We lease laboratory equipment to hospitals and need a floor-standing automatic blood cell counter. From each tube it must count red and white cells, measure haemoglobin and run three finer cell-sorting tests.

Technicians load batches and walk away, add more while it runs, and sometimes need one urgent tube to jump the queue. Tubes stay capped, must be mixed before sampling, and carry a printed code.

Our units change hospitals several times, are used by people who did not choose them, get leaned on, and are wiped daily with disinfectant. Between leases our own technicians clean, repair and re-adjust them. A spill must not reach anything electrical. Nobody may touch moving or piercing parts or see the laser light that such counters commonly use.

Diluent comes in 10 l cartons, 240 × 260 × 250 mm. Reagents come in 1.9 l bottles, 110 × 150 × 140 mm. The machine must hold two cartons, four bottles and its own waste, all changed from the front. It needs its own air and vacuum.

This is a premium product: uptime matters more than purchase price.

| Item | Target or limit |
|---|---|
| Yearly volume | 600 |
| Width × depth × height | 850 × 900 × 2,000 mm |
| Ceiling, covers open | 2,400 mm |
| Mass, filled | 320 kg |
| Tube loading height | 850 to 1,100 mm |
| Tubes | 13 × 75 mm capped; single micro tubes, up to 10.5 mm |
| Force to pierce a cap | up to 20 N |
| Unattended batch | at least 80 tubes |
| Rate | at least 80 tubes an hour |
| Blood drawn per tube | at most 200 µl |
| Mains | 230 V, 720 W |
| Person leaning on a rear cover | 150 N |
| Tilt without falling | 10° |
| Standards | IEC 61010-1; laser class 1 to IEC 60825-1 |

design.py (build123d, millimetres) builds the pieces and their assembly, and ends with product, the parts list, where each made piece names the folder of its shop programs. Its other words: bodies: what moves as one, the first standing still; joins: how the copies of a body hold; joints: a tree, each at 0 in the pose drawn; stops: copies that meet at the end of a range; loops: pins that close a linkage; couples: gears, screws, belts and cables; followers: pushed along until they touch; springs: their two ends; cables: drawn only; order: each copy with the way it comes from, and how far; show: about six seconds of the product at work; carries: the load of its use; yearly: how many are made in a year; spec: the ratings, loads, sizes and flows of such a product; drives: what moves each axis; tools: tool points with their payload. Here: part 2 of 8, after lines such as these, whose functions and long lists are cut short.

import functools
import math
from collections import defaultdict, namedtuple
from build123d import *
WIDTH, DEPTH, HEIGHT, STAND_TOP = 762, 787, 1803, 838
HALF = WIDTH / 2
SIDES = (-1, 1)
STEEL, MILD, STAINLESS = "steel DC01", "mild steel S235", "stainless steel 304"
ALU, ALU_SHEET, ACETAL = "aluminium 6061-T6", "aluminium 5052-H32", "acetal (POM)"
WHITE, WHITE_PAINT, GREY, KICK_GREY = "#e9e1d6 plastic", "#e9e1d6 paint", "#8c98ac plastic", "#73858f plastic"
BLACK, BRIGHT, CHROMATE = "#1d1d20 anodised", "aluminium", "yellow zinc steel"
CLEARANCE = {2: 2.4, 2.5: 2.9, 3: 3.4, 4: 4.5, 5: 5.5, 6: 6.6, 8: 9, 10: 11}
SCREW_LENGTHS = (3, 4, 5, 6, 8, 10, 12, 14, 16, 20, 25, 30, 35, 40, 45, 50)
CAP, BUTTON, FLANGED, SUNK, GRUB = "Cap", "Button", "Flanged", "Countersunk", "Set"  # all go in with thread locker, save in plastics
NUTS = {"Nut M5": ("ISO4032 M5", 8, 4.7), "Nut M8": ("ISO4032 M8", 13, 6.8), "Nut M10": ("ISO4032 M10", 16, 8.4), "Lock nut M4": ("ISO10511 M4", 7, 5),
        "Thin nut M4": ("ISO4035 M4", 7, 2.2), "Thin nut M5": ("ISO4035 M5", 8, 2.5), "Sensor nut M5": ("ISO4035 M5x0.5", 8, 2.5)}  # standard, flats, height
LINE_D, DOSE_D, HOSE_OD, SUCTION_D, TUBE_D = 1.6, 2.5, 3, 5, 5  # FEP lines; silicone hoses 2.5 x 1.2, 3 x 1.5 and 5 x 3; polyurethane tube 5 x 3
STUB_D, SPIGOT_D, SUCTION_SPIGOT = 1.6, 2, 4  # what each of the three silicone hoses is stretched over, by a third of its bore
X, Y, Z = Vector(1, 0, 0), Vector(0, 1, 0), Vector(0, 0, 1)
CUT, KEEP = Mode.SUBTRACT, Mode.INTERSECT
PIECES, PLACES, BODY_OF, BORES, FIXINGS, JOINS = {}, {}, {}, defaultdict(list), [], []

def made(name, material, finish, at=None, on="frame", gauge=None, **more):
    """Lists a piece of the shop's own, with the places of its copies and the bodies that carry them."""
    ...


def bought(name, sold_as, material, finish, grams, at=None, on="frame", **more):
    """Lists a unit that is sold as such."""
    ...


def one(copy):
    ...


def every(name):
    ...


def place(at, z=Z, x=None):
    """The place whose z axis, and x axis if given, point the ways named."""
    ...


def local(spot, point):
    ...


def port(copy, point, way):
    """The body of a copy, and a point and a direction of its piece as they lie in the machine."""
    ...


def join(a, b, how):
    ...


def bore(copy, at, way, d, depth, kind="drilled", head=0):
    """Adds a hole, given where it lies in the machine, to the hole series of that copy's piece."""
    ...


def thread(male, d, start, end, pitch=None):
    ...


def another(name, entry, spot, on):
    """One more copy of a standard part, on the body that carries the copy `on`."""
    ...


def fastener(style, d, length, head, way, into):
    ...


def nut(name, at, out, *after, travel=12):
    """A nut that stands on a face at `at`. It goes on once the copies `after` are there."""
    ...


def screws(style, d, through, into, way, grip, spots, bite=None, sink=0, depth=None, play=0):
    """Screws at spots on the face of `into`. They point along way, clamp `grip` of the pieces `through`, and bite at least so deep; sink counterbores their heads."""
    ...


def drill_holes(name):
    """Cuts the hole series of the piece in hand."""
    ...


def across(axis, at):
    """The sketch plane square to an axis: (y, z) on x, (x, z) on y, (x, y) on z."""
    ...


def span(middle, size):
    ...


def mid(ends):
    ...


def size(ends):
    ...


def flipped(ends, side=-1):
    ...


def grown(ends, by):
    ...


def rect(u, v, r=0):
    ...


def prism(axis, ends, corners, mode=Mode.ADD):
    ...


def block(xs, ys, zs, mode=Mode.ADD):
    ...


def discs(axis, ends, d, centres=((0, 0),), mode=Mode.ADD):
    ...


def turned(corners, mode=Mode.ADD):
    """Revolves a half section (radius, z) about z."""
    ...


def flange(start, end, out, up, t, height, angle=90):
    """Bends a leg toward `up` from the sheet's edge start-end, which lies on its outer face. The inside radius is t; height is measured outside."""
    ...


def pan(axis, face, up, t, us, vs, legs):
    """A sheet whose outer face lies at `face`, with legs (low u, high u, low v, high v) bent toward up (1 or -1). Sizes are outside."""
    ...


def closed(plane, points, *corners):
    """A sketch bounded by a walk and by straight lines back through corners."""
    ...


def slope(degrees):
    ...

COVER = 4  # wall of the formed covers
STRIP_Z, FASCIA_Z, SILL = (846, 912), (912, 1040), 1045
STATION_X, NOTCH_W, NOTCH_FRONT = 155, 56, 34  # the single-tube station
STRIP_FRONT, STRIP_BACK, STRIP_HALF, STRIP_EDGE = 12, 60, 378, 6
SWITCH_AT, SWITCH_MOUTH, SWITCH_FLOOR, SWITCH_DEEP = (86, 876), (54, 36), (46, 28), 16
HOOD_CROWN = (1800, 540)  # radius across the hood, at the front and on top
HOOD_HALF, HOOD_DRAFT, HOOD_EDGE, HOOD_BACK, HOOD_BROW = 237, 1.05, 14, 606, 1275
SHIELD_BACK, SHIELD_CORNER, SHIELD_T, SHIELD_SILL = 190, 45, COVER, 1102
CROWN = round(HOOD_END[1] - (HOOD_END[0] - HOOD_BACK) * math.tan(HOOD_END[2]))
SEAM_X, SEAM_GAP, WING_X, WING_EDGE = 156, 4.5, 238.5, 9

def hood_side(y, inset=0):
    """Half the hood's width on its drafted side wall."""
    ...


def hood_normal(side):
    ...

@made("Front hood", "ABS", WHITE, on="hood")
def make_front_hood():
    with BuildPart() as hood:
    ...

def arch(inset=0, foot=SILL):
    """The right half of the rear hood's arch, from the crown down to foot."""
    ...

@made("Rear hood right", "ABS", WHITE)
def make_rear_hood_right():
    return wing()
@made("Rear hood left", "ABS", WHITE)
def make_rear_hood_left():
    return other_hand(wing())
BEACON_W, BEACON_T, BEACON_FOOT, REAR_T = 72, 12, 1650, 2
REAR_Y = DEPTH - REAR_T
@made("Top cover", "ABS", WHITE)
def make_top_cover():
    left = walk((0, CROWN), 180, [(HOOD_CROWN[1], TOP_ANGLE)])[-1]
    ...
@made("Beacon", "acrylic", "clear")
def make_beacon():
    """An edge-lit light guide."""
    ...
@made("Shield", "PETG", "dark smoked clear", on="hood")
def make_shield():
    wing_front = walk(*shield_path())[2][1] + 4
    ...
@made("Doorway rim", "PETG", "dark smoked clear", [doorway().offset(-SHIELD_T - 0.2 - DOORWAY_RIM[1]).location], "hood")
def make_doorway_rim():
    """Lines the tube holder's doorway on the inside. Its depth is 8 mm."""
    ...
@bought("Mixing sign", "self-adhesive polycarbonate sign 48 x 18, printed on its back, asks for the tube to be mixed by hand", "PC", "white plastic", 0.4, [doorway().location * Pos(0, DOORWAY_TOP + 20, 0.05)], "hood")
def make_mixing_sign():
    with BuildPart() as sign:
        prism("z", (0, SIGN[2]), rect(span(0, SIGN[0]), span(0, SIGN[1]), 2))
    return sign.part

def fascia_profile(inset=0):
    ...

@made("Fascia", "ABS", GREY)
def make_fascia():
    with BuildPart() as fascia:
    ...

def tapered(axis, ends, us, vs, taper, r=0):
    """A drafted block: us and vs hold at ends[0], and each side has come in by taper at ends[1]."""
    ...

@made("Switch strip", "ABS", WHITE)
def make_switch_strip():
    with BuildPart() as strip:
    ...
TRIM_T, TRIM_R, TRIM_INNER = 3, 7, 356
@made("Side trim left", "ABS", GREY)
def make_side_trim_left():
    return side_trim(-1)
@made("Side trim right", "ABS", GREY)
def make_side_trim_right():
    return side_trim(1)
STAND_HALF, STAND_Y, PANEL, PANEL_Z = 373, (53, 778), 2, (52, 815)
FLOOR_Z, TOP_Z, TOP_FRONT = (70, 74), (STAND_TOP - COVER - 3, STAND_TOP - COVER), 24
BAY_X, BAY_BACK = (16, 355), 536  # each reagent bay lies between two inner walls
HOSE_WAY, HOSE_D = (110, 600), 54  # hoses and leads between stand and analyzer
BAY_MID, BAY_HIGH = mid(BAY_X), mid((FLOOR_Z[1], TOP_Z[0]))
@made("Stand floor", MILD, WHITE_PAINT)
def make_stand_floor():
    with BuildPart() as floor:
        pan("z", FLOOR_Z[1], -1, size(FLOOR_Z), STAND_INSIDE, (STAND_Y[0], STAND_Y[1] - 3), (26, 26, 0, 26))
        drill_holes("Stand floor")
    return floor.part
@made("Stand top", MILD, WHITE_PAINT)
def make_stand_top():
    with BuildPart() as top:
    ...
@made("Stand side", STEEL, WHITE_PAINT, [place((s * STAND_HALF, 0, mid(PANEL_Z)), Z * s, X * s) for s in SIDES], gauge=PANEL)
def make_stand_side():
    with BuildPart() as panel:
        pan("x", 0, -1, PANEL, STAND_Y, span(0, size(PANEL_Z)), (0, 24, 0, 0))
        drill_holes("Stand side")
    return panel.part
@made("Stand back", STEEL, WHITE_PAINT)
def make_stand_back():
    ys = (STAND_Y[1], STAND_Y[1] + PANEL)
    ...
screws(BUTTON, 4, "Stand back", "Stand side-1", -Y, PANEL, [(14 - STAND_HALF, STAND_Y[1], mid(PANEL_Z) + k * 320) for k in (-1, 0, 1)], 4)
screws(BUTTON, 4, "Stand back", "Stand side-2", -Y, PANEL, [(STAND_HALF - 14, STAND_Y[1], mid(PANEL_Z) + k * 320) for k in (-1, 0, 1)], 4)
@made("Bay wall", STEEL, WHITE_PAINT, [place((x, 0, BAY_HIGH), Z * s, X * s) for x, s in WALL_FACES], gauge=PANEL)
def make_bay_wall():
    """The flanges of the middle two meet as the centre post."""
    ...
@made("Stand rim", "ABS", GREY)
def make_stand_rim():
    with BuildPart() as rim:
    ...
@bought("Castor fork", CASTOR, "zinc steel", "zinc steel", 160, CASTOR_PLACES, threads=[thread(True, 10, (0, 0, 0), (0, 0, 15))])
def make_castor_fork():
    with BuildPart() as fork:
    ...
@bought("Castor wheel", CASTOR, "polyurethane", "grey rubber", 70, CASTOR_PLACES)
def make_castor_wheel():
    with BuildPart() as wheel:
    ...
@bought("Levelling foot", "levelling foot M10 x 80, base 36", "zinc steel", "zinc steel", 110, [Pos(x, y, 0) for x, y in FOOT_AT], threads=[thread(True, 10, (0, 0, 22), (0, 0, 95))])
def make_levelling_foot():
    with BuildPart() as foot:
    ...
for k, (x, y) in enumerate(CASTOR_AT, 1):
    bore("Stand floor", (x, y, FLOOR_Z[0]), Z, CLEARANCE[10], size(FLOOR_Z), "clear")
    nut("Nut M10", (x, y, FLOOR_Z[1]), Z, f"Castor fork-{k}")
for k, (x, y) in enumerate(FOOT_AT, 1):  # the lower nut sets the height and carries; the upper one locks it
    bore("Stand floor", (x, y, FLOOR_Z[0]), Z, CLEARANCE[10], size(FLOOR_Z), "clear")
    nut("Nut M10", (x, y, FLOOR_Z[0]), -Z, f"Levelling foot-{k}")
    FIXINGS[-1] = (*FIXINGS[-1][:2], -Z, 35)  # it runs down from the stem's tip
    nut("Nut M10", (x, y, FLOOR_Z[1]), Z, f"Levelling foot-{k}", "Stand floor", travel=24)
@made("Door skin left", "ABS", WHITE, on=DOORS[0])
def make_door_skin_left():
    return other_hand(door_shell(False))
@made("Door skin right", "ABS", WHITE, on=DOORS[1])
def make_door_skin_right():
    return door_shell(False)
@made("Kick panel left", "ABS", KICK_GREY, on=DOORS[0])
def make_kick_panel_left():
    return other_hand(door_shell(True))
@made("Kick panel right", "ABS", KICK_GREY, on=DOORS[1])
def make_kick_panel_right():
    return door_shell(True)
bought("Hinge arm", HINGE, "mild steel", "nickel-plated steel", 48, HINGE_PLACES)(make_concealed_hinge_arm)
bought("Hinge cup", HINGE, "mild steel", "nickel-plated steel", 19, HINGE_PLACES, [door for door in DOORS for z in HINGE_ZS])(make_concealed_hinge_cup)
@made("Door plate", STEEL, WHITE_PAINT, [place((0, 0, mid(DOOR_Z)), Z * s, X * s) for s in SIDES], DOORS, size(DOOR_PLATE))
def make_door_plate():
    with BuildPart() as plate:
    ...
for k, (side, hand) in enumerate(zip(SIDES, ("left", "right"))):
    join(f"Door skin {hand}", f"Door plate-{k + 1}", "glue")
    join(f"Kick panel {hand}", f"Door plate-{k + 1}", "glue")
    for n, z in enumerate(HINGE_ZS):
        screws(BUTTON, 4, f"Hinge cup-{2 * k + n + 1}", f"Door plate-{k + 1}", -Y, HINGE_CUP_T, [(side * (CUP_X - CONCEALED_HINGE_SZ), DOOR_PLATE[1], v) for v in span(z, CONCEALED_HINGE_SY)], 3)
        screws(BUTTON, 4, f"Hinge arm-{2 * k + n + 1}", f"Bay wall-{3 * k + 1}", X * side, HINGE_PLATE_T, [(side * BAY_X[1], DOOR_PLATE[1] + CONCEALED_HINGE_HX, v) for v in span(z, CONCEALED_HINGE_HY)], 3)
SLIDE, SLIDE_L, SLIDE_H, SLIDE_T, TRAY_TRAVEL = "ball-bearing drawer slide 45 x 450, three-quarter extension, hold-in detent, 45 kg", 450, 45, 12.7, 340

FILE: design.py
TRAY_FRONT, TRAY_ZS, TRAY_H = 76, (BAY_HIGH - 265, BAY_HIGH + 15), 56
TRAY_W, SLIDE_HOLES, TRAY_HOLES, SLIDE_LUG = size(BAY_X) - 2 * SLIDE_T, (37, 421), (70, 380), 4
TRAY_AT = [(s * BAY_MID, TRAY_FRONT, z) for s in SIDES for z in TRAY_ZS]
TRAYS = ("lower left tray", "upper left tray", "lower right tray", "upper right tray")
SLIDE_PLACES = [place((x + s * size(BAY_X) / 2, y, z + TRAY_H / 2), X * -s, Y) for x, y, z in TRAY_AT for s in SIDES]


@bought("Slide track", SLIDE, "zinc steel", "zinc steel", 400, SLIDE_PLACES)
def make_slide_track():
    h = SLIDE_H / 2
    with BuildPart() as track:
        prism("x", (0, SLIDE_L), [(-h, 0), (h, 0), (h, 11), (h - 9, 11), (h - 9, 9.5), (h - 6, 9.5), (h - 6, 1.2), (6 - h, 1.2), (6 - h, 9.5), (9 - h, 9.5), (9 - h, 11), (-h, 11)])
        for xs in ((0, SLIDE_LUG), (SLIDE_L - SLIDE_LUG, SLIDE_L)):
            block(xs, span(0, 10), (1, 8))
        drill_holes("Slide track")
    return track.part


@bought("Slide runner", SLIDE, "zinc steel", "zinc steel", 250, SLIDE_PLACES, [tray for tray in TRAYS for s in SIDES])
def make_slide_runner():
    h = SLIDE_H / 2 - 6.05
    with BuildPart() as runner:
        prism("x", (0, SLIDE_L), [(-h, 1.25), (4 - h, 1.25), (4 - h, 8.7), (h - 4, 8.7), (h - 4, 1.25), (h, 1.25), (h, 9.45), (h - 3.1, 9.45), (h - 3.1, SLIDE_T), (3.1 - h, SLIDE_T), (3.1 - h, 9.45), (-h, 9.45)])
        for x in (SLIDE_LUG + TRAY_TRAVEL, SLIDE_L - 2 * SLIDE_LUG):
            block((x, x + SLIDE_LUG), span(0, 10), (4.2, 9))
        discs("z", (0, SLIDE_T), 10, [(x, 0) for x in SLIDE_HOLES], CUT)  # the driver reaches the track's screws through these
        drill_holes("Slide runner")
    return runner.part


@made("Reagent tray", STEEL, WHITE_PAINT, [Pos(at) for at in TRAY_AT], TRAYS)
def make_reagent_tray():
    with BuildPart() as tray:
        pan("z", 0, 1, PANEL, span(0, TRAY_W), (0, SLIDE_L), (TRAY_H, TRAY_H, TRAY_H, TRAY_H))
        drill_holes("Reagent tray")
    return tray.part


LINER_T, LINER_GAP, LINER_H = 2.7, 6, 66


@functools.cache
def liner_form(inset=0):
    floor, top = PANEL + inset, LINER_H + 20
    by = lambda z: -LINER_GAP - inset - (LINER_H - z) * slope(3)
    with BuildPart() as form:
        add(tapered("z", (top, floor), grown(span(0, TRAY_W), by(top)), grown((0, SLIDE_L), by(top)), by(top) - by(floor), 26 + by(top)))
        fillet(form.edges().group_by(Axis.Z)[0], 10 - inset)
    return form.part


@made("Tray liner", "HDPE", "black plastic", [Pos(at) for at in TRAY_AT], TRAYS)
def make_tray_liner():
    with BuildPart() as liner:
        add(liner_form())
        split(bisect_by=Plane.XY.offset(LINER_H), keep=Keep.BOTTOM)
        add(liner_form(LINER_T), mode=CUT)
    return liner.part


CARTON, CARTON_Y, CARTON_CAP, CAP_H = (240, 260, 250), 170, 4, 10
LEVEL_OFF, LEVEL_D, LEVEL_HEAD = 14, 8, 8  # each cap carries a level switch beside its hose


@bought("Diluent carton", "diluent, 10 l bag in box, with pickup cap", "card", "#b58455 card", 10400, [Pos(x, y + CARTON_Y, z + PANEL + LINER_T) for x, y, z in TRAY_AT[1::2]], TRAYS[1::2], prop=True)
def make_diluent_carton():
    with BuildPart() as carton:
        block(span(0, CARTON[0]), span(0, CARTON[1]), (0, CARTON[2]))
        discs("z", (CARTON[2] - 20, CARTON[2]), 76, mode=CUT)
        discs("z", (CARTON[2] - 20, CARTON[2] + CARTON_CAP), 44)
        discs("z", (CARTON[2], CARTON[2] + 20), SUCTION_SPIGOT)
        discs("z", (5, CARTON[2] + CARTON_CAP), LEVEL_D, [(LEVEL_OFF, 0)], CUT)
    return carton.part


PACK, WASTE_CAN = (110, 150, 140), (240, 260, 170)
on_liner = lambda tray, x, y: Pos(Vector(TRAY_AT[tray]) + (x, y, PANEL + LINER_T))


def container(sizes, spigot):
    with BuildPart() as can:
        block(span(0, sizes[0]), span(0, sizes[1]), (0, sizes[2]))
        fillet(can.edges(), 8)
        discs("z", (sizes[2], sizes[2] + CAP_H), 44)
        discs("z", (sizes[2], sizes[2] + 20), spigot)
        discs("z", (5, sizes[2] + CAP_H), LEVEL_D, [(LEVEL_OFF, 0)], CUT)
    return can.part


@bought("Reagent pack", "reagent, 1.9 l bottle with pickup cap", "HDPE", "white plastic", 2050, [on_liner(0, x, y) for x in span(0, 120) for y in (110, 270)], TRAYS[0], prop=True)
def make_reagent_pack():
    """One for the white cell bath and three for the chambers"""
    return container(PACK, SPIGOT_D)


@bought("Waste can", "waste container 10 l with vented cap and shut-off coupling for tube 5, empty", "HDPE", "white plastic", 400, [on_liner(2, 0, CARTON_Y)], TRAYS[2], prop=True)
def make_waste_can():
    return container(WASTE_CAN, 12)


def level_switch(stem):
    with BuildPart() as switch:
        turned([(0, -stem), (3, -stem), (3.5, 12 - stem), (2, 14 - stem), (2, -10), (LEVEL_D / 2 - 0.1, -8), (LEVEL_D / 2 - 0.1, 0), (6, 0), (6, LEVEL_HEAD, 1), (0, LEVEL_HEAD)])
    return switch.part


on_caps = lambda name, top: [spot * Pos(LEVEL_OFF, 0, top) for spot in PLACES[name]]


@bought("Carton switch", "level switch on a stem 240, for a cap, 24 V 10 mA", "PP", "white plastic", 9, on_caps("Diluent carton", CARTON[2] + CARTON_CAP), TRAYS[1::2])
def make_carton_switch():
    return level_switch(240)


@bought("Pack switch", "level switch on a stem 135, for a cap, 24 V 10 mA", "PP", "white plastic", 6, on_caps("Reagent pack", PACK[2] + CAP_H), TRAYS[0])
def make_pack_switch():
    return level_switch(135)


@bought("Waste switch", "level switch on a stem 45, for a cap, 24 V 10 mA", "PP", "white plastic", 4, on_caps("Waste can", WASTE_CAN[2] + CAP_H), TRAYS[2])
def make_waste_switch():
    """It opens at 8 l, when the can still takes a full trap. No sample is drawn until it shuts again."""
    return level_switch(45)


LEVEL_SWITCHES = [pair for switch, vessel in (("Carton switch", "Diluent carton"), ("Pack switch", "Reagent pack"), ("Waste switch", "Waste can")) for pair in zip(every(switch), every(vessel))]
for switch, vessel in LEVEL_SWITCHES:
    join(switch, vessel, "rests")  # it hangs in the cap, and is lifted out with each change

for copy in every("Reagent pack") + every("Waste can"):
    join(copy, f"Tray liner-{TRAYS.index(BODY_OF[copy]) + 1}", "rests")
for k, (x, y, z) in enumerate(TRAY_AT):
    join(f"Tray liner-{k + 1}", f"Reagent tray-{k + 1}", "rests")
    for n, side in enumerate(SIDES):
        slide, level = 2 * k + n + 1, z + TRAY_H / 2
        screws(BUTTON, 4, f"Slide track-{slide}", f"Bay wall-{k // 2 * 2 + n + 1}", X * side, 1.2, [(x + side * size(BAY_X) / 2, y + v, level) for v in SLIDE_HOLES], 4)
        screws(BUTTON, 4, f"Reagent tray-{k + 1}", f"Slide runner-{slide}", X * side, PANEL, [(x + side * TRAY_W / 2, y + v, level) for v in TRAY_HOLES], 4)
for k in (1, 2):
    join(f"Diluent carton-{k}", f"Tray liner-{2 * k}", "rests")

# ---------------------------------------------------------------- pneumatic supply, behind the bays

AIR_X, AIR_Y, AIR_T, PAD_H = span(0, 510), span(655, 216), 2, 20
AIR_Z = (FLOOR_Z[1] + PAD_H, FLOOR_Z[1] + PAD_H + 358)
AIR_PADS = [(x, y) for x in grown(AIR_X, -35) for y in grown(AIR_Y, -35)]
RECEIVER_AT, COMPRESSOR_AT, TRAP_AT, AIR_DECK = (-224, mid(AIR_Y)), (-70, mid(AIR_Y)), (165, mid(AIR_Y)), AIR_Z[0] + AIR_T
AIR_WAYS, AIR_WAY_D, TRAP_TOP = [(-20, AIR_Y[0] + 53), (TRAP_AT[0] + 12, TRAP_AT[1])], 46, 290  # for the leads and for the waste; both lie aside from the analyzer's way, so that nothing drips in
PARTITION_X, PARTITION_LEG, PARTITION_WAY = 78, 22, (mid(AIR_Y), AIR_Z[1] - 40)
RECEIVER, SPILL, CHECK = (50, 240), (18, 50), (12, 28, 10)  # diameter and height; the check valve's stem
AIR_FAN_AT, PUSH_IN, RELAY = (COMPRESSOR_AT[0], 230), 10, (58, 45, 28)
HEAD_X, HEAD_TOP, SPIGOT_H, FILTER_H = 78, 212, 12, 38  # the left head gives pressure, the right one vacuum
TRAP_PORTS = [(x, y) for x in span(0, 24) for y in span(0, 24)]  # vacuum, pressure, waste in, waste out


@made("Pneumatic chassis", STEEL, WHITE_PAINT, gauge=AIR_T)
def make_pneumatic_chassis():
    with BuildPart() as chassis:
        pan("y", AIR_Y[0], 1, AIR_T, grown(AIR_X, -AIR_T), AIR_Z, (24, 24, size(AIR_Y) - 5, size(AIR_Y) - 5))
        discs("z", (AIR_Z[1] - AIR_T, AIR_Z[1]), AIR_WAY_D, AIR_WAYS, CUT)
        drill_holes("Pneumatic chassis")
    return chassis.part


@made("Pneumatic cover", STEEL, WHITE_PAINT)
def make_pneumatic_cover():
    with BuildPart() as cover:
        pan("y", AIR_Y[1], -1, AIR_T, AIR_X, AIR_Z, (size(AIR_Y) - 4, size(AIR_Y) - 4, 0, 0))
        with BuildSketch(across("y", AIR_Y[1])) as intake:  # the fan draws from the stand's lower vents
            with Locations(AIR_FAN_AT):
                with GridLocations(1, 10, 1, 9):
                    SlotOverall(88, 6)
        extrude(intake.sketch, amount=AIR_T, dir=-Y, mode=CUT)
        with BuildSketch(across("x", AIR_X[0])) as outlets:
            with Locations((mid(AIR_Y), AIR_Z[1] - 90)):
                with GridLocations(1, 12, 1, 10):
                    SlotOverall(130, 6)
        extrude(outlets.sketch, amount=size(AIR_X), dir=X, mode=CUT)
        drill_holes("Pneumatic cover")
    return cover.part


@made("Pneumatic partition", STEEL, WHITE_PAINT, gauge=AIR_T)
def make_pneumatic_partition():
    """Bedded in sealant, it parts the trap and its waste lines from the compressor and the mains relay."""
    with BuildPart() as partition:
        pan("x", PARTITION_X, 1, AIR_T, (AIR_Y[0] + AIR_T, AIR_Y[1] - AIR_T - 1), (AIR_DECK, AIR_Z[1] - 2 * AIR_T - 0.5), (PARTITION_LEG, 0, PARTITION_LEG, 0))
        discs("x", (PARTITION_X, PARTITION_X + AIR_T), AIR_WAY_D, [PARTITION_WAY], CUT)
        drill_holes("Pneumatic partition")
    return partition.part


@bought("Rubber foot", "rubber mount 30 x 20, steel ends tapped M6", "rubber", "black rubber", 28, [Pos(x, y, FLOOR_Z[1]) for x, y in AIR_PADS])
def make_rubber_foot():
    with BuildPart() as foot:
        discs("z", (0, PAD_H), 30)
        drill_holes("Rubber foot")
    return foot.part


@bought("Compressor", "twin-head rocking piston pressure and vacuum pump, 50 l/min, continuous duty, 100 to 264 V, 300 W, with safety valve at 2 bar, push-in fitting 5 and thermal cut-out", "aluminium", "aluminium", 7200, [Pos(*COMPRESSOR_AT, AIR_DECK)])
def make_compressor():
    with BuildPart() as pump:
        block(span(0, 150), span(0, 100), (0, 30))
        discs("x", span(0, 240), 124, [(0, 82)])
        discs("z", (100, 190), 84, [(side * HEAD_X, 0) for side in SIDES])
        block(span(0, 250), span(0, 96), (190, HEAD_TOP))
        for side, d in zip(SIDES, (PUSH_IN, 4)):
            discs("z", (HEAD_TOP, HEAD_TOP + SPIGOT_H), d, [(side * HEAD_X, 0)])
        discs("z", (HEAD_TOP, HEAD_TOP + 24), 14, [(30 - HEAD_X, 0)])  # the safety valve
        drill_holes("Compressor")
    return pump.part


@bought("Vacuum filter", "hydrophobic membrane filter 50, PTFE, with push-in socket 4 and spigot 4", "PP", "white plastic", 14, [Pos(COMPRESSOR_AT[0] + HEAD_X, COMPRESSOR_AT[1], AIR_DECK + HEAD_TOP)])
def make_vacuum_filter():
    """Keeps the waste's spray out of the compressor and the room."""
    with BuildPart() as disc:
        turned([(1.98, 0), (5, 0), (5, 14), (25, 17), (25, 23), (2, 26), (2, FILTER_H), (0, FILTER_H), (0, SPIGOT_H + 1), (1.98, SPIGOT_H + 1)])
    return disc.part


@bought("Waste trap", "vacuum receiver 2 l with float switch, push-in fittings, regulator 0.5 bar and 3/2 valve 24 V 5 W that empties it by air pressure", "stainless steel", "stainless steel", 1900, [Pos(*TRAP_AT, AIR_DECK)])
def make_waste_trap():
    with BuildPart() as tank:
        turned([(0, 0), (40, 0), (40, 14), (58, 30, 20), (58, 250, 30), (24, 262), (24, TRAP_TOP - 12), (0, TRAP_TOP - 12)])
        discs("z", (TRAP_TOP - 12, TRAP_TOP), PUSH_IN, TRAP_PORTS)
        discs("z", (TRAP_TOP - CHECK[2] - 1, TRAP_TOP), TUBE_D - 0.04, TRAP_PORTS, CUT)
        block((-46, -20), span(0, 22), (245, TRAP_TOP - 12))  # its valve
        drill_holes("Waste trap")
    return tank.part


def check_valve():
    with BuildPart() as valve:
        turned([(1.5, -CHECK[2]), (TUBE_D / 2, 0.5 - CHECK[2]), (TUBE_D / 2, 0), (CHECK[0] / 2, 0), (CHECK[0] / 2, CHECK[1] - 3), (PUSH_IN / 2, CHECK[1] - 3), (PUSH_IN / 2, CHECK[1]), (1.5, CHECK[1])])
    return valve.part


@bought("Inlet check valve", "push-in check valve, socket 5 to stem 5, opens at 0.02 bar, holds 8 bar, EPDM seat", "PP", "white plastic", 5, [Pos(*TRAP_AT, AIR_DECK + TRAP_TOP) * Pos(TRAP_PORTS[2])])
def make_inlet_check_valve():
    """Keeps the blow out of the waste line and the vacuum manifolds."""
    return check_valve()


@bought("Outlet check valve", "push-in check valve, stem 5 to socket 5, opens at 0.02 bar, holds 8 bar, EPDM seat", "PP", "grey plastic", 5, [Pos(*TRAP_AT, AIR_DECK + TRAP_TOP) * Pos(TRAP_PORTS[3])])
def make_outlet_check_valve():
    """Shuts the vented can off from the trap's vacuum."""
    return check_valve()


@bought("Air receiver", "air receiver 0.4 l with two push-in fittings 5, port M10, automatic drain and low-pressure switch 0.6 bar, 24 V 10 mA", "aluminium", BRIGHT, 420, [Pos(*RECEIVER_AT, AIR_DECK)])
def make_air_receiver():
    d, high = RECEIVER
    with BuildPart() as tank:
        turned([(0, 0), (d / 2, 0), (d / 2, high, 3), (0, high)])
        discs("z", (high, high + SPIGOT_H), PUSH_IN, [(0, y) for y in span(0, 32)])
        block(span(0, 16), (-d / 2 - 14, 0), (high - 50, high - 30))  # its switch
        drill_holes("Air receiver")
    return tank.part


@bought("Spill valve", "back-pressure regulator M10, set to 0.8 bar, 80 l/min, with silencer", "brass", "brass", 70, [Pos(*RECEIVER_AT, AIR_DECK + RECEIVER[1])], threads=[thread(True, 10, (0, 0, 0), (0, 0, -10))])
def make_spill_valve():
    """Lets out all the air that the trap does not take, so that the motor runs on and the vacuum with it."""
    d, high = SPILL
    with BuildPart() as valve:
        turned([(0, -10), (4.4, -10), (5, -9.4), (5, 0), (d / 2, 0), (d / 2, high - 14), (6, high - 12), (6, high, 2), (0, high)])
    return valve.part


RELAY_AT = place((-170, AIR_Y[0] + AIR_T, 380), Y, X)


@bought("Pump relay", "solid-state relay 264 V 10 A, input 24 V 12 mA, with finger-proof cover", "PC", "black plastic", 90, [RELAY_AT])
def make_pump_relay():
    """Stops the compressor in standby."""
    with BuildPart() as relay:
        prism("z", (0, RELAY[2]), rect(span(0, RELAY[0]), span(0, RELAY[1]), 3))
        drill_holes("Pump relay")
    return relay.part


screws(BUTTON, 4, "Pneumatic chassis", "Pump relay", Y, AIR_T, [local(RELAY_AT, (u, 0, 0)) for u in span(0, 48)])
screws(CAP, 6, "Pneumatic chassis", "Compressor", Z, AIR_T, [(x, y, AIR_DECK) for x in span(COMPRESSOR_AT[0], 120) for y in span(COMPRESSOR_AT[1], 70)])
screws(CAP, 6, "Pneumatic chassis", "Waste trap", Z, AIR_T, [(x, TRAP_AT[1], AIR_DECK) for x in span(TRAP_AT[0], 50)])
screws(CAP, 6, "Pneumatic chassis", "Air receiver", Z, AIR_T, [(RECEIVER_AT[0], y, AIR_DECK) for y in span(RECEIVER_AT[1], 28)])
screws(BUTTON, 4, "Pneumatic chassis", "Pneumatic partition", Z, AIR_T, [(PARTITION_X + 14, y, AIR_DECK) for y in grown(AIR_Y, -30)], 4)
screws(BUTTON, 4, "Pneumatic chassis", "Pneumatic partition", Y, AIR_T, [(PARTITION_X + 14, AIR_Y[0] + AIR_T, AIR_Z[1] - 60)], 4)
bore("Air receiver", *port("Spill valve", (0, 0, 0), -Z)[1:], 10, 13, "tapped")
FIXINGS.append((["Spill valve-1"], ["Air receiver-1"], -Z, 10))
for valve in ("Inlet check valve", "Outlet check valve"):
    join(valve, "Waste trap", "press")
for side in SIDES:
    screws(BUTTON, 4, "Pneumatic cover", "Pneumatic chassis", X * -side, AIR_T, [(side * (AIR_X[1] - AIR_T), AIR_Y[0] + 15, z) for z in grown(AIR_Z, -60)], 4)
join("Vacuum filter", "Compressor", "press")
for foot, (x, y) in zip(every("Rubber foot"), AIR_PADS):
    screws(BUTTON, 6, "Pneumatic chassis", foot, -Z, AIR_T, [(x, y, AIR_Z[0])], 6)
    screws(BUTTON, 6, "Stand floor", foot, Z, size(FLOOR_Z), [(x, y, FLOOR_Z[1])], 6)


# ================================================================ analyzer chassis

BASE_Z, BASE_FRONT, BASE_SKIRT, APRON_Y, APRON_HALF = (901, 904), STRIP_FRONT + COVER + 1, 58, 36, 330
BASE = BASE_Z[1]
LEG_AT, LEG_D = [(s * 290, y) for y in (140, 730) for s in SIDES], 30
WALL_T, WALL_X, WALL_TOP = 3, 196, 1672
BULKHEAD_Y, BULKHEAD_TOP, EAR_X, EAR_Z = (322, 325), 1640, 222, (1318, 1462)
FRONT, INSIDE = BULKHEAD_Y[0], WALL_X - WALL_T
SHELF_T, SHELF_LIP, SHELF_Y, SHELF_ZS = 2, 22, (BULKHEAD_Y[1], REAR_Y), (1200, 1450)
SHELF_MID, LIP_SCREW = mid(SHELF_Y), 14
RISER_X, RISER_Y, RISER = (-110, 110), 600, (70, 60)  # hose and cable ways through every shelf
FAN_AT, FAN_SIZE, FAN_PITCH, FAN_T = [(0, 1315), (90, 1575)], 120, 105, 25
INLET_AT, INLET_CUT, INLET_PITCH = (-290, 1000), (28, 48), 40
TUBE_WINDOW = (span(STATION_X, 48), (986, 1050))
GROMMETS, GROMMET_D = [(-60, 1110), (80, 1290), (-110, 1290), (-130, 1471), (55, 1552), (-165, 1560), (120, 1614)], 35  # bulkhead ways
PASSES, PASS_D = [(s * 88, 343) for s in SIDES], 20  # hose ways through the shelves, close behind the bulkhead
SERVICE_WINDOWS = [((372, 590), (1075, 1165)), ((372, 590), (1225, 1365))]
WINDOW_R, ENTRY, ENTRY_XS = 12, (100, 14), [10 * k for k in range(-4, 5)]
SCREEN_ENTRIES = [(0, 361.5, 1475), (70, 474.5, 1500)]  # the laser bench's lines and leads pass its two screens side by side
HOST_AT, HOST_CUT = (290, 1000), (15, 19)
HATCH_AT, HATCH, HATCH_LAP = (-45, 1540), (100, 90), 16  # behind the lens stage's adjusters
# Two rails carry the rear hoods across the panel, and six cleats tie it to the walls. A push of 200 N on a hood bends a rail with 60 MPa, by under 1 mm.
REAR_RAIL_ZS, REAR_RAIL_HALF, REAR_RAIL_DEEP, REAR_RAIL_LEG, CLEAT, CLEAT_TOP = (1075, 1394), 374, 35, (-10, 14), (16, 40), 1650
WALL_WAYS = [(545, 1020), (690, 1062), (740, 1490)]
STOP_EAR, DRAINS, DRAIN_D = ((645, 680), WALL_TOP + 7), [(s * 160, 468) for s in SIDES], 10  # the ear carries the hood's upper stop; a leak on a shelf falls into the drip tray, past nothing electric


@made("Base pan", MILD, WHITE_PAINT, gauge=size(BASE_Z))
def make_base_pan():
    t = size(BASE_Z)
    edge, back = STRIP_HALF - 2 * t, REAR_Y - 2 * t
    with BuildPart() as base:
        prism("z", BASE_Z, [(-edge, APRON_Y + t), (edge, APRON_Y + t), (edge, back), (-edge, back)])
        for side in SIDES:
            flange((side * edge, STRIP_BACK + 1, BASE), (side * edge, back - 2, BASE), X * side, -Z, t, BASE_SKIRT)
        flange((2 - edge, back, BASE), (edge - 2, back, BASE), Y, -Z, t, BASE_SKIRT)
        for xs in ((-APRON_HALF, 0), (SWITCH_AT[0] + 50, APRON_HALF)):
            flange((xs[0], APRON_Y + t, BASE), (xs[1], APRON_Y + t, BASE), -Y, -Z, t, 26)
        discs("z", BASE_Z, HOSE_D, [(RISER_X[1], RISER_Y)], CUT)
        drill_holes("Base pan")
    return base.part


@made("Leg", ALU, BLACK, [Pos(x, y, STAND_TOP) for x, y in LEG_AT])
def make_leg():
    with BuildPart() as leg:
        discs("z", (0, BASE_Z[0] - STAND_TOP), LEG_D)
        drill_holes("Leg")
    return leg.part


for k, (x, y) in enumerate(LEG_AT):
    screws(CAP, 6, "Base pan", f"Leg-{k + 1}", -Z, size(BASE_Z), [(x, y, BASE_Z[0])])
    screws(CAP, 6, ["Stand top", "Stand rim"], f"Leg-{k + 1}", Z, STAND_TOP - TOP_Z[0], [(x, y, STAND_TOP)])


@made("Shelf", STEEL, CHROMATE, [place((0, SHELF_MID, BASE), -Z, X)] + [Pos(0, SHELF_MID, z) for z in SHELF_ZS], gauge=SHELF_T)
def make_shelf():
    """The lowest lies lips up on the base pan."""
    with BuildPart() as shelf:
        pan("z", 0, -1, SHELF_T, (-INSIDE, INSIDE), span(0, size(SHELF_Y)), [SHELF_LIP] * 4)
        for x in RISER_X:
            for side in SIDES:
                prism("z", (-SHELF_T, 0), rect(span(x, RISER[0]), span(side * (RISER_Y - SHELF_MID), RISER[1]), WINDOW_R), CUT)
        for d, spots in ((DRAIN_D, DRAINS), (PASS_D, PASSES)):
            discs("z", (-SHELF_T, 0), d, [(x, y - SHELF_MID) for x, y in spots], CUT)
        drill_holes("Shelf")
    return shelf.part


@made("Chassis wall", MILD, CHROMATE, [Pos(s * (WALL_X - WALL_T / 2), 0, 0) for s in SIDES])
def make_chassis_wall():
    xs, ((front, back), top) = span(0, WALL_T), STOP_EAR
    with BuildPart() as wall:
        prism("x", xs, [(SHELF_Y[0], BASE), (REAR_Y, BASE), (REAR_Y, WALL_TOP), (back + 7, WALL_TOP), (back, top, 6), (front, top, 6), (front - 7, WALL_TOP), (SHELF_Y[0] + 60, WALL_TOP, 20), (SHELF_Y[0], BULKHEAD_TOP)])
        for ys, zs in SERVICE_WINDOWS:
            prism("x", xs, rect(ys, zs, WINDOW_R), CUT)
        discs("x", xs, GROMMET_D, WALL_WAYS, CUT)
        (low, high), deep = grown(REAR_RAIL_LEG, 1), REAR_RAIL_DEEP + 1
        for z in REAR_RAIL_ZS:
            prism("x", xs, [(REAR_Y - u, z + v) for u, v in ((-1, low), (-1, high), (deep, high), (deep, high - 4), (6, high - 4), (3, high - 7), (3, low))], CUT)
        drill_holes("Chassis wall")
    return wall.part


@made("Bulkhead", MILD, "#26262b paint")
def make_bulkhead():
    right = [(WALL_X, BASE), (WALL_X, EAR_Z[0], 4), (EAR_X, EAR_Z[0], 2), (EAR_X, EAR_Z[1], 2), (WALL_X, EAR_Z[1], 4), (WALL_X, BULKHEAD_TOP, 10)]
    with BuildPart() as bulkhead:
        prism("y", BULKHEAD_Y, right + [(-c[0], *c[1:]) for c in right[::-1]])
        prism("y", BULKHEAD_Y, rect(*TUBE_WINDOW, 2), CUT)
        discs("y", BULKHEAD_Y, GROMMET_D, GROMMETS, CUT)
        drill_holes("Bulkhead")
    return bulkhead.part


@made("Rear panel", STEEL, WHITE_PAINT, gauge=REAR_T)
def make_rear_panel():
    foot, ys = STRIP_Z[0] + 4, (REAR_Y, DEPTH)
    with BuildPart() as panel:
        half = closed(across("y", REAR_Y), arch(COVER + 1, foot), (0, foot))
        extrude(half + mirror(half, Plane.YZ, mode=Mode.PRIVATE), amount=REAR_T, dir=Y)
        for side in SIDES:
            block(flipped((TRIM_INNER - 1, HALF), side), ys, (SILL - TRIM_R - 2, SILL + 1), CUT)
        with BuildSketch(across("y", REAR_Y)) as vents:
            for x, z in FAN_AT:
                with Locations((x, z)):
                    with GridLocations(1, 10, 1, 9):
                        SlotOverall(88, 6)
            with Locations((0, 1000)):
                with GridLocations(110, 12, 3, 6):
                    SlotOverall(96, 6)
        extrude(vents.sketch, amount=REAR_T, dir=Y, mode=CUT)
        for (x, z), (w, h), r in ((INLET_AT, INLET_CUT, 1), (HOST_AT, HOST_CUT, 1), (HATCH_AT, HATCH, WINDOW_R)):
            prism("y", ys, rect(span(x, w), span(z, h), r), CUT)
        drill_holes("Rear panel")
    return panel.part


@made("Rear rail", MILD, CHROMATE, [Pos(0, 0, z) for z in REAR_RAIL_ZS], gauge=REAR_T)
def make_rear_rail():
    with BuildPart() as angle:
        pan("y", REAR_Y, -1, REAR_T, span(0, 2 * REAR_RAIL_HALF), REAR_RAIL_LEG, (0, 0, 0, REAR_RAIL_DEEP))
        drill_holes("Rear rail")
    return angle.part


CLEAT_SEATS = [(side, z, REAR_Y - REAR_T * (z in REAR_RAIL_ZS)) for side in SIDES for z in (*REAR_RAIL_ZS, CLEAT_TOP)]


@made("Rear cleat", ALU, BRIGHT, [place((side * INSIDE, y, z), -Y, X * -side) for side, z, y in CLEAT_SEATS])
def make_rear_cleat():
    with BuildPart() as cleat:
        block((0, CLEAT[0]), span(0, CLEAT[0]), (0, CLEAT[1]))
        drill_holes("Rear cleat")
    return cleat.part


@made("Alignment hatch", STEEL, WHITE_PAINT)
def make_alignment_hatch():
    """With it off, a hand and a driver reach the lens stage while hood and laser cover stay shut, and the beam and the pumps run."""
    with BuildPart() as hatch:
        prism("y", (DEPTH, DEPTH + REAR_T), rect(*[span(c, w + 2 * HATCH_LAP) for c, w in zip(HATCH_AT, HATCH)], 6))
        drill_holes("Alignment hatch")
    return hatch.part


GROMMET_PLACES = [place((x, mid(BULKHEAD_Y), z), Y) for x, z in GROMMETS] + [place((s * (WALL_X - WALL_T / 2), y, z), X) for s in SIDES for y, z in WALL_WAYS]


def grommet(d, sheet, lip=2):
    r, t = d / 2, sheet / 2
    with BuildPart() as ring:
        turned([(r - 3, -t - 2), (r + 2, -t - 2), (r + 2, -t), (r, -t), (r, t), (r + 2, t), (r + 2, t + lip), (r - 3, t + lip)])
    return ring.part


def lining(w, h, r, sheet):
    """Fills an opening in a sheet, with a lip on each face."""
    for zs, by in ((span(0, sheet), 0), ((-sheet / 2 - 1.5, -sheet / 2), 2.5), ((sheet / 2, sheet / 2 + 1.5), 2.5)):
        prism("z", zs, rect(span(0, w + 2 * by), span(0, h + 2 * by), r + by))


def edging(w, h, sheet):
    with BuildPart() as strip:
        lining(w, h, WINDOW_R, sheet)
        prism("z", span(0, 10), rect(span(0, w - 3), span(0, h - 3), WINDOW_R - 1.5), CUT)
    return strip.part


@bought("Grommet", "open grommet 35 x 29 for 3 mm sheet", "rubber", "black rubber", 3, GROMMET_PLACES)
def make_grommet():
    return grommet(GROMMET_D, WALL_T)


@bought("Base grommet", "open grommet 54 x 48 for 3 mm sheet, with a collar 20 high", "rubber", "black rubber", 24, [Pos(*HOSE_WAY, mid(BASE_Z))])
def make_base_grommet():
    """Its collar keeps a spill on the base out of the stand."""
    return grommet(HOSE_D, size(BASE_Z), 20)


@bought("Shelf grommet", "open grommet 20 x 14 for 2 mm sheet", "rubber", "black rubber", 1.5, [Pos(x, y, z - SHELF_T / 2) for z in SHELF_ZS for x, y in PASSES])
def make_shelf_grommet():
    return grommet(PASS_D, SHELF_T)


@bought("Rim grommet", "open grommet 54 x 48 for 4 mm sheet", "rubber", "black rubber", 5, [Pos(*HOSE_WAY, STAND_TOP - COVER / 2)])
def make_rim_grommet():
    return grommet(HOSE_D, COVER)


@bought("Pump grommet", "open grommet 46 x 40 for 2 mm sheet", "rubber", "black rubber", 4, [Pos(*at, AIR_Z[1] - AIR_T / 2) for at in AIR_WAYS] + [place((PARTITION_X + AIR_T / 2, *PARTITION_WAY), X)])
def make_pump_grommet():
    return grommet(AIR_WAY_D, AIR_T)


@bought("Shelf edging", "rubber edge strip for 2 mm sheet, 240 long", "rubber", "black rubber", 4, [Pos(x, y, z - SHELF_T / 2) for z in SHELF_ZS for x in RISER_X for y in (RISER_Y, 2 * SHELF_MID - RISER_Y)])
def make_shelf_edging():
    return edging(*RISER, SHELF_T)


@bought("Window edging", "rubber edge strip for 3 mm sheet, 695 long", "rubber", "black rubber", 14, [place((s * (WALL_X - WALL_T / 2), *map(mid, SERVICE_WINDOWS[1])), X) for s in SIDES])
def make_window_edging():
    return edging(*map(size, SERVICE_WINDOWS[1]), WALL_T)


@bought("Cable entry", "rubber cable entry strip 100 x 14, grips nine leads of 1.5 to 3 mm", "rubber", "black rubber", 10, [place(at, Y) for at in SCREEN_ENTRIES])
def make_cable_entry():
    with BuildPart() as strip:
        lining(*ENTRY, 3, WALL_T)
        discs("z", span(0, 10), 3.2, [(x, 0) for x in ENTRY_XS], CUT)
    return strip.part


screws(BUTTON, 5, "Shelf-1", "Base pan", -Z, SHELF_T, [(x, y, BASE) for x in span(0, 364) for y in span(SHELF_MID, 370)], 4)
for k, z in enumerate((BASE + LIP_SCREW, SHELF_ZS[0] - LIP_SCREW, SHELF_ZS[1] - LIP_SCREW)):
    for n, side in enumerate(SIDES):
        screws(BUTTON, 4, f"Chassis wall-{n + 1}", f"Shelf-{k + 1}", X * -side, WALL_T, [(side * INSIDE, y, z) for y in span(SHELF_MID, 410)], 4)
    screws(BUTTON, 4, "Bulkhead", f"Shelf-{k + 1}", Y, WALL_T, [(x, SHELF_Y[0], z) for x in span(0, 180)], 4)
    screws(BUTTON, 4, "Rear panel", f"Shelf-{k + 1}", -Y, REAR_T, [(x, REAR_Y, z) for x in span(0, 180)], 4)

screws(BUTTON, 4, "Rear panel", "Base pan", -Y, REAR_T, [(x, REAR_Y, BASE - BASE_SKIRT / 2) for x in span(0, 680)], 4)
screws(BUTTON, 4, "Alignment hatch", "Rear panel", -Y, REAR_T, [(x, DEPTH, HATCH_AT[1]) for x in span(HATCH_AT[0], HATCH[0] + HATCH_LAP + 2)], 4)
for copy, z in zip(every("Rear rail"), REAR_RAIL_ZS):
    screws(BUTTON, 4, "Rear panel", copy, -Y, REAR_T, [(side * x, REAR_Y, z) for side in SIDES for x in (80, 290)], 4)
behind_rail = lambda z: ["Rear panel"] + [copy for copy, level in zip(every("Rear rail"), REAR_RAIL_ZS) if level == z]
for copy, (side, z, y) in zip(every("Rear cleat"), CLEAT_SEATS):
    screws(BUTTON, 4, f"Chassis wall-{1 + (side > 0)}", copy, X * -side, WALL_T, [(side * INSIDE, y - v, z) for v in (20, 33)])
    screws(BUTTON, 5, behind_rail(z), copy, -Y, DEPTH - y, [(side * (INSIDE - CLEAT[0] / 2), y, z)])

# ---------------------------------------------------------------- blocks bonded into the covers, and their screws

BLOCK, BLOCK_T, CROSS_FRONT, FASCIA_BLOCK_TOP = 17, 12, 38, 984
STRIP_BLOCK_XS, STRIP_BLOCK_Z, FASCIA_BLOCK_XS, FASCIA_SCREW_Y = (-185, 185), 887, (-240, -130, 130, 240), 50
WING_BLOCK_X, WING_BLOCK_Y = arch(COVER)[-1][0] - BLOCK / 2, REAR_Y - REAR_T
BLOCK_PLACES = [place((x, APRON_Y - size(BASE_Z), STRIP_BLOCK_Z), -Y) for x in STRIP_BLOCK_XS] + [place((s * WING_BLOCK_X, WING_BLOCK_Y, z), -Y) for s in SIDES for z in REAR_RAIL_ZS]


@made("Cover block", "ABS", WHITE, BLOCK_PLACES)
def make_cover_block():
    with BuildPart() as piece:
        block(span(0, BLOCK), span(0, BLOCK), (0, BLOCK))
        drill_holes("Cover block")
    return piece.part


for k, x in enumerate(STRIP_BLOCK_XS):
    screws(BUTTON, 4, "Base pan", f"Cover block-{k + 1}", -Y, size(BASE_Z), [(x, APRON_Y - size(BASE_Z), STRIP_BLOCK_Z)], 8)
    join(f"Cover block-{k + 1}", "Switch strip", "glue")
for k, (side, z) in enumerate((s, z) for s in SIDES for z in REAR_RAIL_ZS):
    screws(BUTTON, 4, behind_rail(z), f"Cover block-{k + 3}", -Y, DEPTH - WING_BLOCK_Y, [(side * WING_BLOCK_X, WING_BLOCK_Y, z)], 8)
    join(f"Cover block-{k + 3}", "Rear hood " + ("left", "right")[side > 0], "glue")


@made("Fascia block", "ABS", GREY, [Pos(x, 0, 0) for x in FASCIA_BLOCK_XS])
def make_fascia_block():
    """Its upper part stands against the front cross rail when someone leans on the fascia."""
    profile, back, top = fascia_profile(COVER), FASCIA_SCREW_Y + 7, BASE + 30
    with BuildPart() as piece:
        extrude(closed(across("x", -BLOCK_T / 2), profile, (profile[-1][0], profile[0][1])), amount=BLOCK_T, dir=X)
        prism("x", span(0, BLOCK_T), [(0, FASCIA_Z[0] + 2), (BASE_FRONT + 2, FASCIA_Z[0] + 2), (APRON_Y, BASE), (back, BASE), (back, top - 8), (CROSS_FRONT - 0.2, top), (CROSS_FRONT - 0.2, FASCIA_BLOCK_TOP), (0, FASCIA_BLOCK_TOP)], KEEP)
        drill_holes("Fascia block")
    return piece.part


for k, x in enumerate(FASCIA_BLOCK_XS):
    screws(BUTTON, 4, "Base pan", f"Fascia block-{k + 1}", Z, size(BASE_Z), [(x, FASCIA_SCREW_Y, BASE)], 8)
    join(f"Fascia block-{k + 1}", "Fascia", "glue")
RIBS = {"Cover rib": ((BEACON_W / 2 + 8, SEAM_X - 8), 1676), "Wing rib": ((WALL_X + 3, WALL_X + 31), 1648)}  # span in x, and foot
RIB_PLACES = [place((0, REAR_Y - BLOCK_T / 2, 0), Z, X * s) for s in SIDES]


def rib(name):
    xs, foot = RIBS[name]
    with BuildPart() as piece:
        discs("y", span(0, BLOCK_T), 2 * (HOOD_CROWN[1] - COVER), [(0, CROWN - HOOD_CROWN[1])])
        block(xs, span(0, BLOCK_T), (foot, HEIGHT), KEEP)
        drill_holes(name)
    return piece.part


@made("Cover rib", "ABS", WHITE, RIB_PLACES)
def make_cover_rib():
    return rib("Cover rib")


@made("Wing rib", "ABS", WHITE, RIB_PLACES)
def make_wing_rib():
    """The rear hood's third fixing, out of line with its two blocks."""
    return rib("Wing rib")


for k, side in enumerate(SIDES):
    for name, cover, xs in (("Cover rib", "Top cover", grown(RIBS["Cover rib"][0], -16)), ("Wing rib", "Rear hood " + ("left", "right")[k], [mid(RIBS["Wing rib"][0])])):
        screws(BUTTON, 4, "Rear panel", f"{name}-{k + 1}", -Y, REAR_T, [(side * x, REAR_Y, RIBS[name][1] + 12) for x in xs], 8)
        join(f"{name}-{k + 1}", cover, "glue")
screws(BUTTON, 4, "Rear panel", "Beacon", -Y, REAR_T, [(x, REAR_Y, BEACON_FOOT + 30) for x in span(0, 44)], 8)

# ---------------------------------------------------------------- hood hinge, gas springs and shield straps

PIVOT, HOOD_LIFT, ARM_X, ARM_R = (700, 1642), 60, (WALL_X + 5.5, WALL_X + 10.5), 11
ARM_PIN, ARM_ELBOW, BOSS_Y, BOSS_ZS, BOSS_D = (-58, -71), (-78, -96), 505, (1625, 1535), 32
ANCHOR, SPRING_X, EYE_T, PIN_D, STOP_D, STOP_RADIUS = (-72, -243), WALL_X + 19, 4, 8, 12, 45  # the pivots are as thick as the stops
SPRING_STROKE, SPRING_TUBE = 100, 140
at_pivot = lambda offset: (PIVOT[0] + offset[0], PIVOT[1] + offset[1])
SPOKE = math.atan2(ARM_ELBOW[1], ARM_ELBOW[0])
STOP_TURN = math.asin((ARM_R + STOP_D / 2) / STOP_RADIUS)
HOOD_STOPS = [at_pivot((STOP_RADIUS * math.cos(a), STOP_RADIUS * math.sin(a))) for a in (SPOKE + STOP_TURN, SPOKE - STOP_TURN - math.radians(HOOD_LIFT))]


@made("Hood arm", MILD, "zinc steel", [Pos(s * mid(ARM_X), 0, 0) for s in SIDES], "hood")
def make_hood_arm():
    xs, knots = span(0, size(ARM_X)), [PIVOT, at_pivot(ARM_ELBOW), (BOSS_Y, BOSS_ZS[0]), (BOSS_Y, BOSS_ZS[1]), at_pivot(ARM_ELBOW)]
    with BuildPart() as arm:
        with BuildSketch(across("x", xs[0])) as links:
            for a, b in zip(knots, knots[1:]):
                SlotCenterPoint(mid((Vector(a), Vector(b))), b, 2 * ARM_R)
        extrude(links.sketch, amount=size(xs))
        discs("x", xs, STOP_D + 0.25, [PIVOT], CUT)
        drill_holes("Hood arm")
    return arm.part


SHOULDERS, SHOULDER_OVER = {4: (3, 7, 7, 3), 5: (4, 8, 9, 4)}, 0.2  # ISO 7379: thread, its length, head, its height; a shoulder is so much over its nominal length


def shoulder_screw(d, length, into, spot, way, through=(), behind=None, t=0):
    """A shoulder screw whose shoulder seats on `into` at spot, with the nut `behind` a plate t thick."""
    m, reach, _, _ = SHOULDERS[d]
    entry = {"bought": f"shoulder screw {d} x {length:g}, M{m}, 12.9", "material": "steel", "finish": "black steel", "grams": round(d * d * (length + 16) / 160, 1), "threads": [thread(True, m, (0, 0, 0), (0, 0, -reach))]}
    copy = another(f"Shoulder screw {d}x{length:g}", entry, place(spot, -way), into)
    bore(into, spot, way, *((m + 0.1, t) if 0 < t < m else (m, max(reach + 2, t), "tapped")))
    FIXINGS.append(([copy], [one(c) for c in (*through, into)], way, length + reach))
    if behind:
        nut(behind, Vector(spot) + way * t, way, copy, travel=reach - t + 1)
    return copy


def make_shoulder_screw(name):
    d, length = map(float, name.split()[-1].split("x"))
    (m, reach, head, high), top = SHOULDERS[d], length + SHOULDER_OVER
    with BuildPart() as screw:
        turned([(0, -reach), (m / 2 - 0.4, -reach), (m / 2, 0.4 - reach), (m / 2, 0), (d / 2 - 0.01, 0), (d / 2 - 0.01, top), (head / 2, top), (head / 2, top + high), (0, top + high)])
        with BuildSketch(Plane.XY.offset(top + high)):
            RegularPolygon(d / 4, 6, major_radius=False)
        extrude(amount=-high / 2, mode=CUT)
    return screw.part


def spacer(d, length, spot, way, on):
    return another(f"Spacer {d}x{length:g}", {"bought": f"nylon spacer sleeve for {d} mm, {length:g} long", "material": "PA6", "finish": "white plastic", "grams": round(0.1 * length, 1)}, place(spot, way), on)


def make_spacer(name):
    d, length = map(float, name.split()[-1].split("x"))
    with BuildPart() as sleeve:
        turned(rect((d / 2 + 0.1, d), (0, length)))
    return sleeve.part


WASHERS = {5: (10, 5.3, 1), 8: (16, 8.4, 1.6)}  # outside, bore, thickness


def ring(kind, sizes, entry, spot, out, on):
    return another(f"{kind} " + "x".join(f"{v:g}" for v in sizes), entry, place(spot, out), on)


def make_ring(name):
    outside, inside, length = map(float, name.split()[-1].split("x"))
    with BuildPart() as piece:
        turned(rect((inside / 2, outside / 2), (0, length)))
    return piece.part


def hinge_pin(m, plate, t, spot, out, collar, sleeve, eye, nut_name):
    """A hardened sleeve on a wide collar, both given as (outside, length), clamped to a plate t thick by a screw and nut. The collar's face takes the moment. Gives collar and sleeve."""
    stack, at, inside = [], Vector(spot), WASHERS[m][1]
    for kind, sold_as, (outside, length) in (("Collar", "steel spacer, zinc plated,", collar), ("Sleeve", "hardened steel sleeve", sleeve)):
        entry = {"bought": f"{sold_as} {outside} x {inside} x {length}", "material": "steel", "finish": "zinc steel", "grams": round((outside ** 2 - inside ** 2) * length / 162, 1)}
        stack.append(ring(kind, (outside, inside, length), entry, at, out, plate))
        at += out * length
    stack.append(ring("Washer", WASHERS[m], {"bought": f"ISO7089 M{m}"}, at, out, plate))
    length = next(v for v in SCREW_LENGTHS if v >= collar[1] + sleeve[1] + WASHERS[m][2] + t + NUTS[nut_name][2])
    stack.append(fastener(CAP, m, length, at + out * WASHERS[m][2], -out, plate))
    bore(plate, spot, -out, CLEARANCE[m], t, "clear")
    for before, copy, travel in zip(stack, stack[1:], (sleeve[1], 3, length)):
        FIXINGS.append(([copy], [before, one(eye)], -out, travel))
    nut(nut_name, Vector(spot) - out * t, -out, stack[-1], travel=NUTS[nut_name][2] + 3)
    return stack[:2]


SPRING_WAY = Vector(0, ANCHOR[0] - ARM_PIN[0], ANCHOR[1] - ARM_PIN[1])
SPRING_PLACES = [place((s * SPRING_X, *at_pivot(ARM_PIN)), SPRING_WAY.normalized(), X) for s in SIDES]
GAS_SPRING = "gas spring 6/15 with eyes 8, stroke 100, length 265, 150 N"


def eye(z, toward):
    prism("x", span(0, EYE_T), rect(span(0, 14), sorted((z - toward * 7.5, z + toward * 12)), 4))
    discs("x", span(0, EYE_T), PIN_D + 0.1, [(0, z)], CUT)


@bought("Gas spring tube", GAS_SPRING, "mild steel", "black paint", 70, SPRING_PLACES, ("left spring tube", "right spring tube"))
def make_gas_spring_tube():
    with BuildPart() as tube:
        turned([(0, 11), (7.5, 11, 2), (7.5, SPRING_TUBE, 1), (3.03, SPRING_TUBE), (3.03, 14), (0, 14)])
        eye(0, 1)
    return tube.part


@bought("Gas spring rod", GAS_SPRING, "steel", "chrome", 36, SPRING_PLACES, ("left spring rod", "right spring rod"))
def make_gas_spring_rod():
    with BuildPart() as rod:
        discs("z", (22, SPRING_WAY.length - 10), 6)
        eye(SPRING_WAY.length, -1)
    return rod.part


def boss(name, d, y, x):
    """It reaches from x to the hood's drafted side wall."""
    length = hood_side(y, COVER) - x
    with BuildPart() as piece:
        discs("z", (0, length + 2), d)
        split(bisect_by=Plane((0, 0, length), z_dir=(-slope(HOOD_DRAFT), 0, 1)), keep=Keep.BOTTOM)
        drill_holes(name)
    return piece.part


@made("Hood boss", "ABS", WHITE, [place((s * ARM_X[1], BOSS_Y, z), X * s, Y) for s in SIDES for z in BOSS_ZS], "hood")
def make_hood_boss():
    return boss("Hood boss", BOSS_D, BOSS_Y, ARM_X[1])


# The hood's key swings into a safety switch, which latches it. Its contacts are forced open within 4 mm of the key's way: 6 mm at the shield's edge.
KEY_AT, KEY_BOSS_D, KEY, KEY_X, SWITCH_BODY, SWITCH_ALONG = (342, 1095), 24, (15, 2, 40), WALL_X + 12, (30, 25), (22, 97)  # key: width, thickness, reach from its boss
KEY_WAY = Vector(0, PIVOT[1] - KEY_AT[1], KEY_AT[0] - PIVOT[0]).normalized()
KEY_PLACE, GUARD_PLACE = (place((x, *KEY_AT), X, KEY_WAY) for x in (KEY_X, WALL_X))


@made("Key boss", "ABS", WHITE, [place((KEY_X + KEY[1], *KEY_AT), X, Y)], "hood")
def make_key_boss():
    return boss("Key boss", KEY_BOSS_D, KEY_AT[0], KEY_X + KEY[1])


@bought("Hood key", "straight key for a tongue safety switch, 15 x 2", "stainless steel", "stainless steel", 11, [KEY_PLACE], "hood")
def make_hood_key():
    with BuildPart() as key:
        prism("z", (0, KEY[1]), rect((-11, KEY[2]), span(0, KEY[0]), 2))
        prism("z", (0, KEY[1]), rect((KEY[2] - 11, KEY[2] - 4), span(0, 7), 1), CUT)
        drill_holes("Hood key")
    return key.part


@bought("Hood switch", "tongue safety switch 30 x 25 x 75, two positive-break contacts, 24 V 3 A, latches its key with 30 N", "PA6", "#b3261e plastic", 80, [GUARD_PLACE])
def make_hood_switch():
    with BuildPart() as switch:
        prism("z", (0, SWITCH_BODY[1]), rect(SWITCH_ALONG, span(0, SWITCH_BODY[0]), 2))
        block((0, KEY[2] + 3), span(0, KEY[0] + 4), grown((KEY_X - WALL_X, KEY_X - WALL_X + KEY[1]), 1.5), CUT)
        drill_holes("Hood switch")
    return switch.part


screws(BUTTON, 4, "Hood key", "Key boss", X, KEY[1], [local(KEY_PLACE, (u, 0, KEY[1])) for u in span(0, 11)], 8)
screws(BUTTON, 4, "Chassis wall-2", "Hood switch", X, WALL_T, [local(GUARD_PLACE, (u, 0, 0)) for u in (62, 87)])
join("Key boss", "Front hood", "glue")
STRAP_ZS, STRAP, STRAP_PITCH, STRAP_T = (1135, 1215), (64, 20), 40, 2
on_side = lambda side, y, z, inset=0: Vector(side * hood_side(y), y, z) - hood_normal(side) * inset


@made("Shield strap", STEEL, "black paint", [place(on_side(s, SHIELD_BACK, z, COVER), -hood_normal(s), Z) for s in SIDES for z in STRAP_ZS], "hood", STRAP_T)
def make_shield_strap():
    with BuildPart() as strap:
        prism("z", (0, STRAP_T), rect(span(0, STRAP[1]), span(0, STRAP[0]), 4))
        drill_holes("Shield strap")
    return strap.part


HINGE_PINS = {}  # collar and sleeve of the pivot, the spring's anchor, both stops, and the spring's upper eye
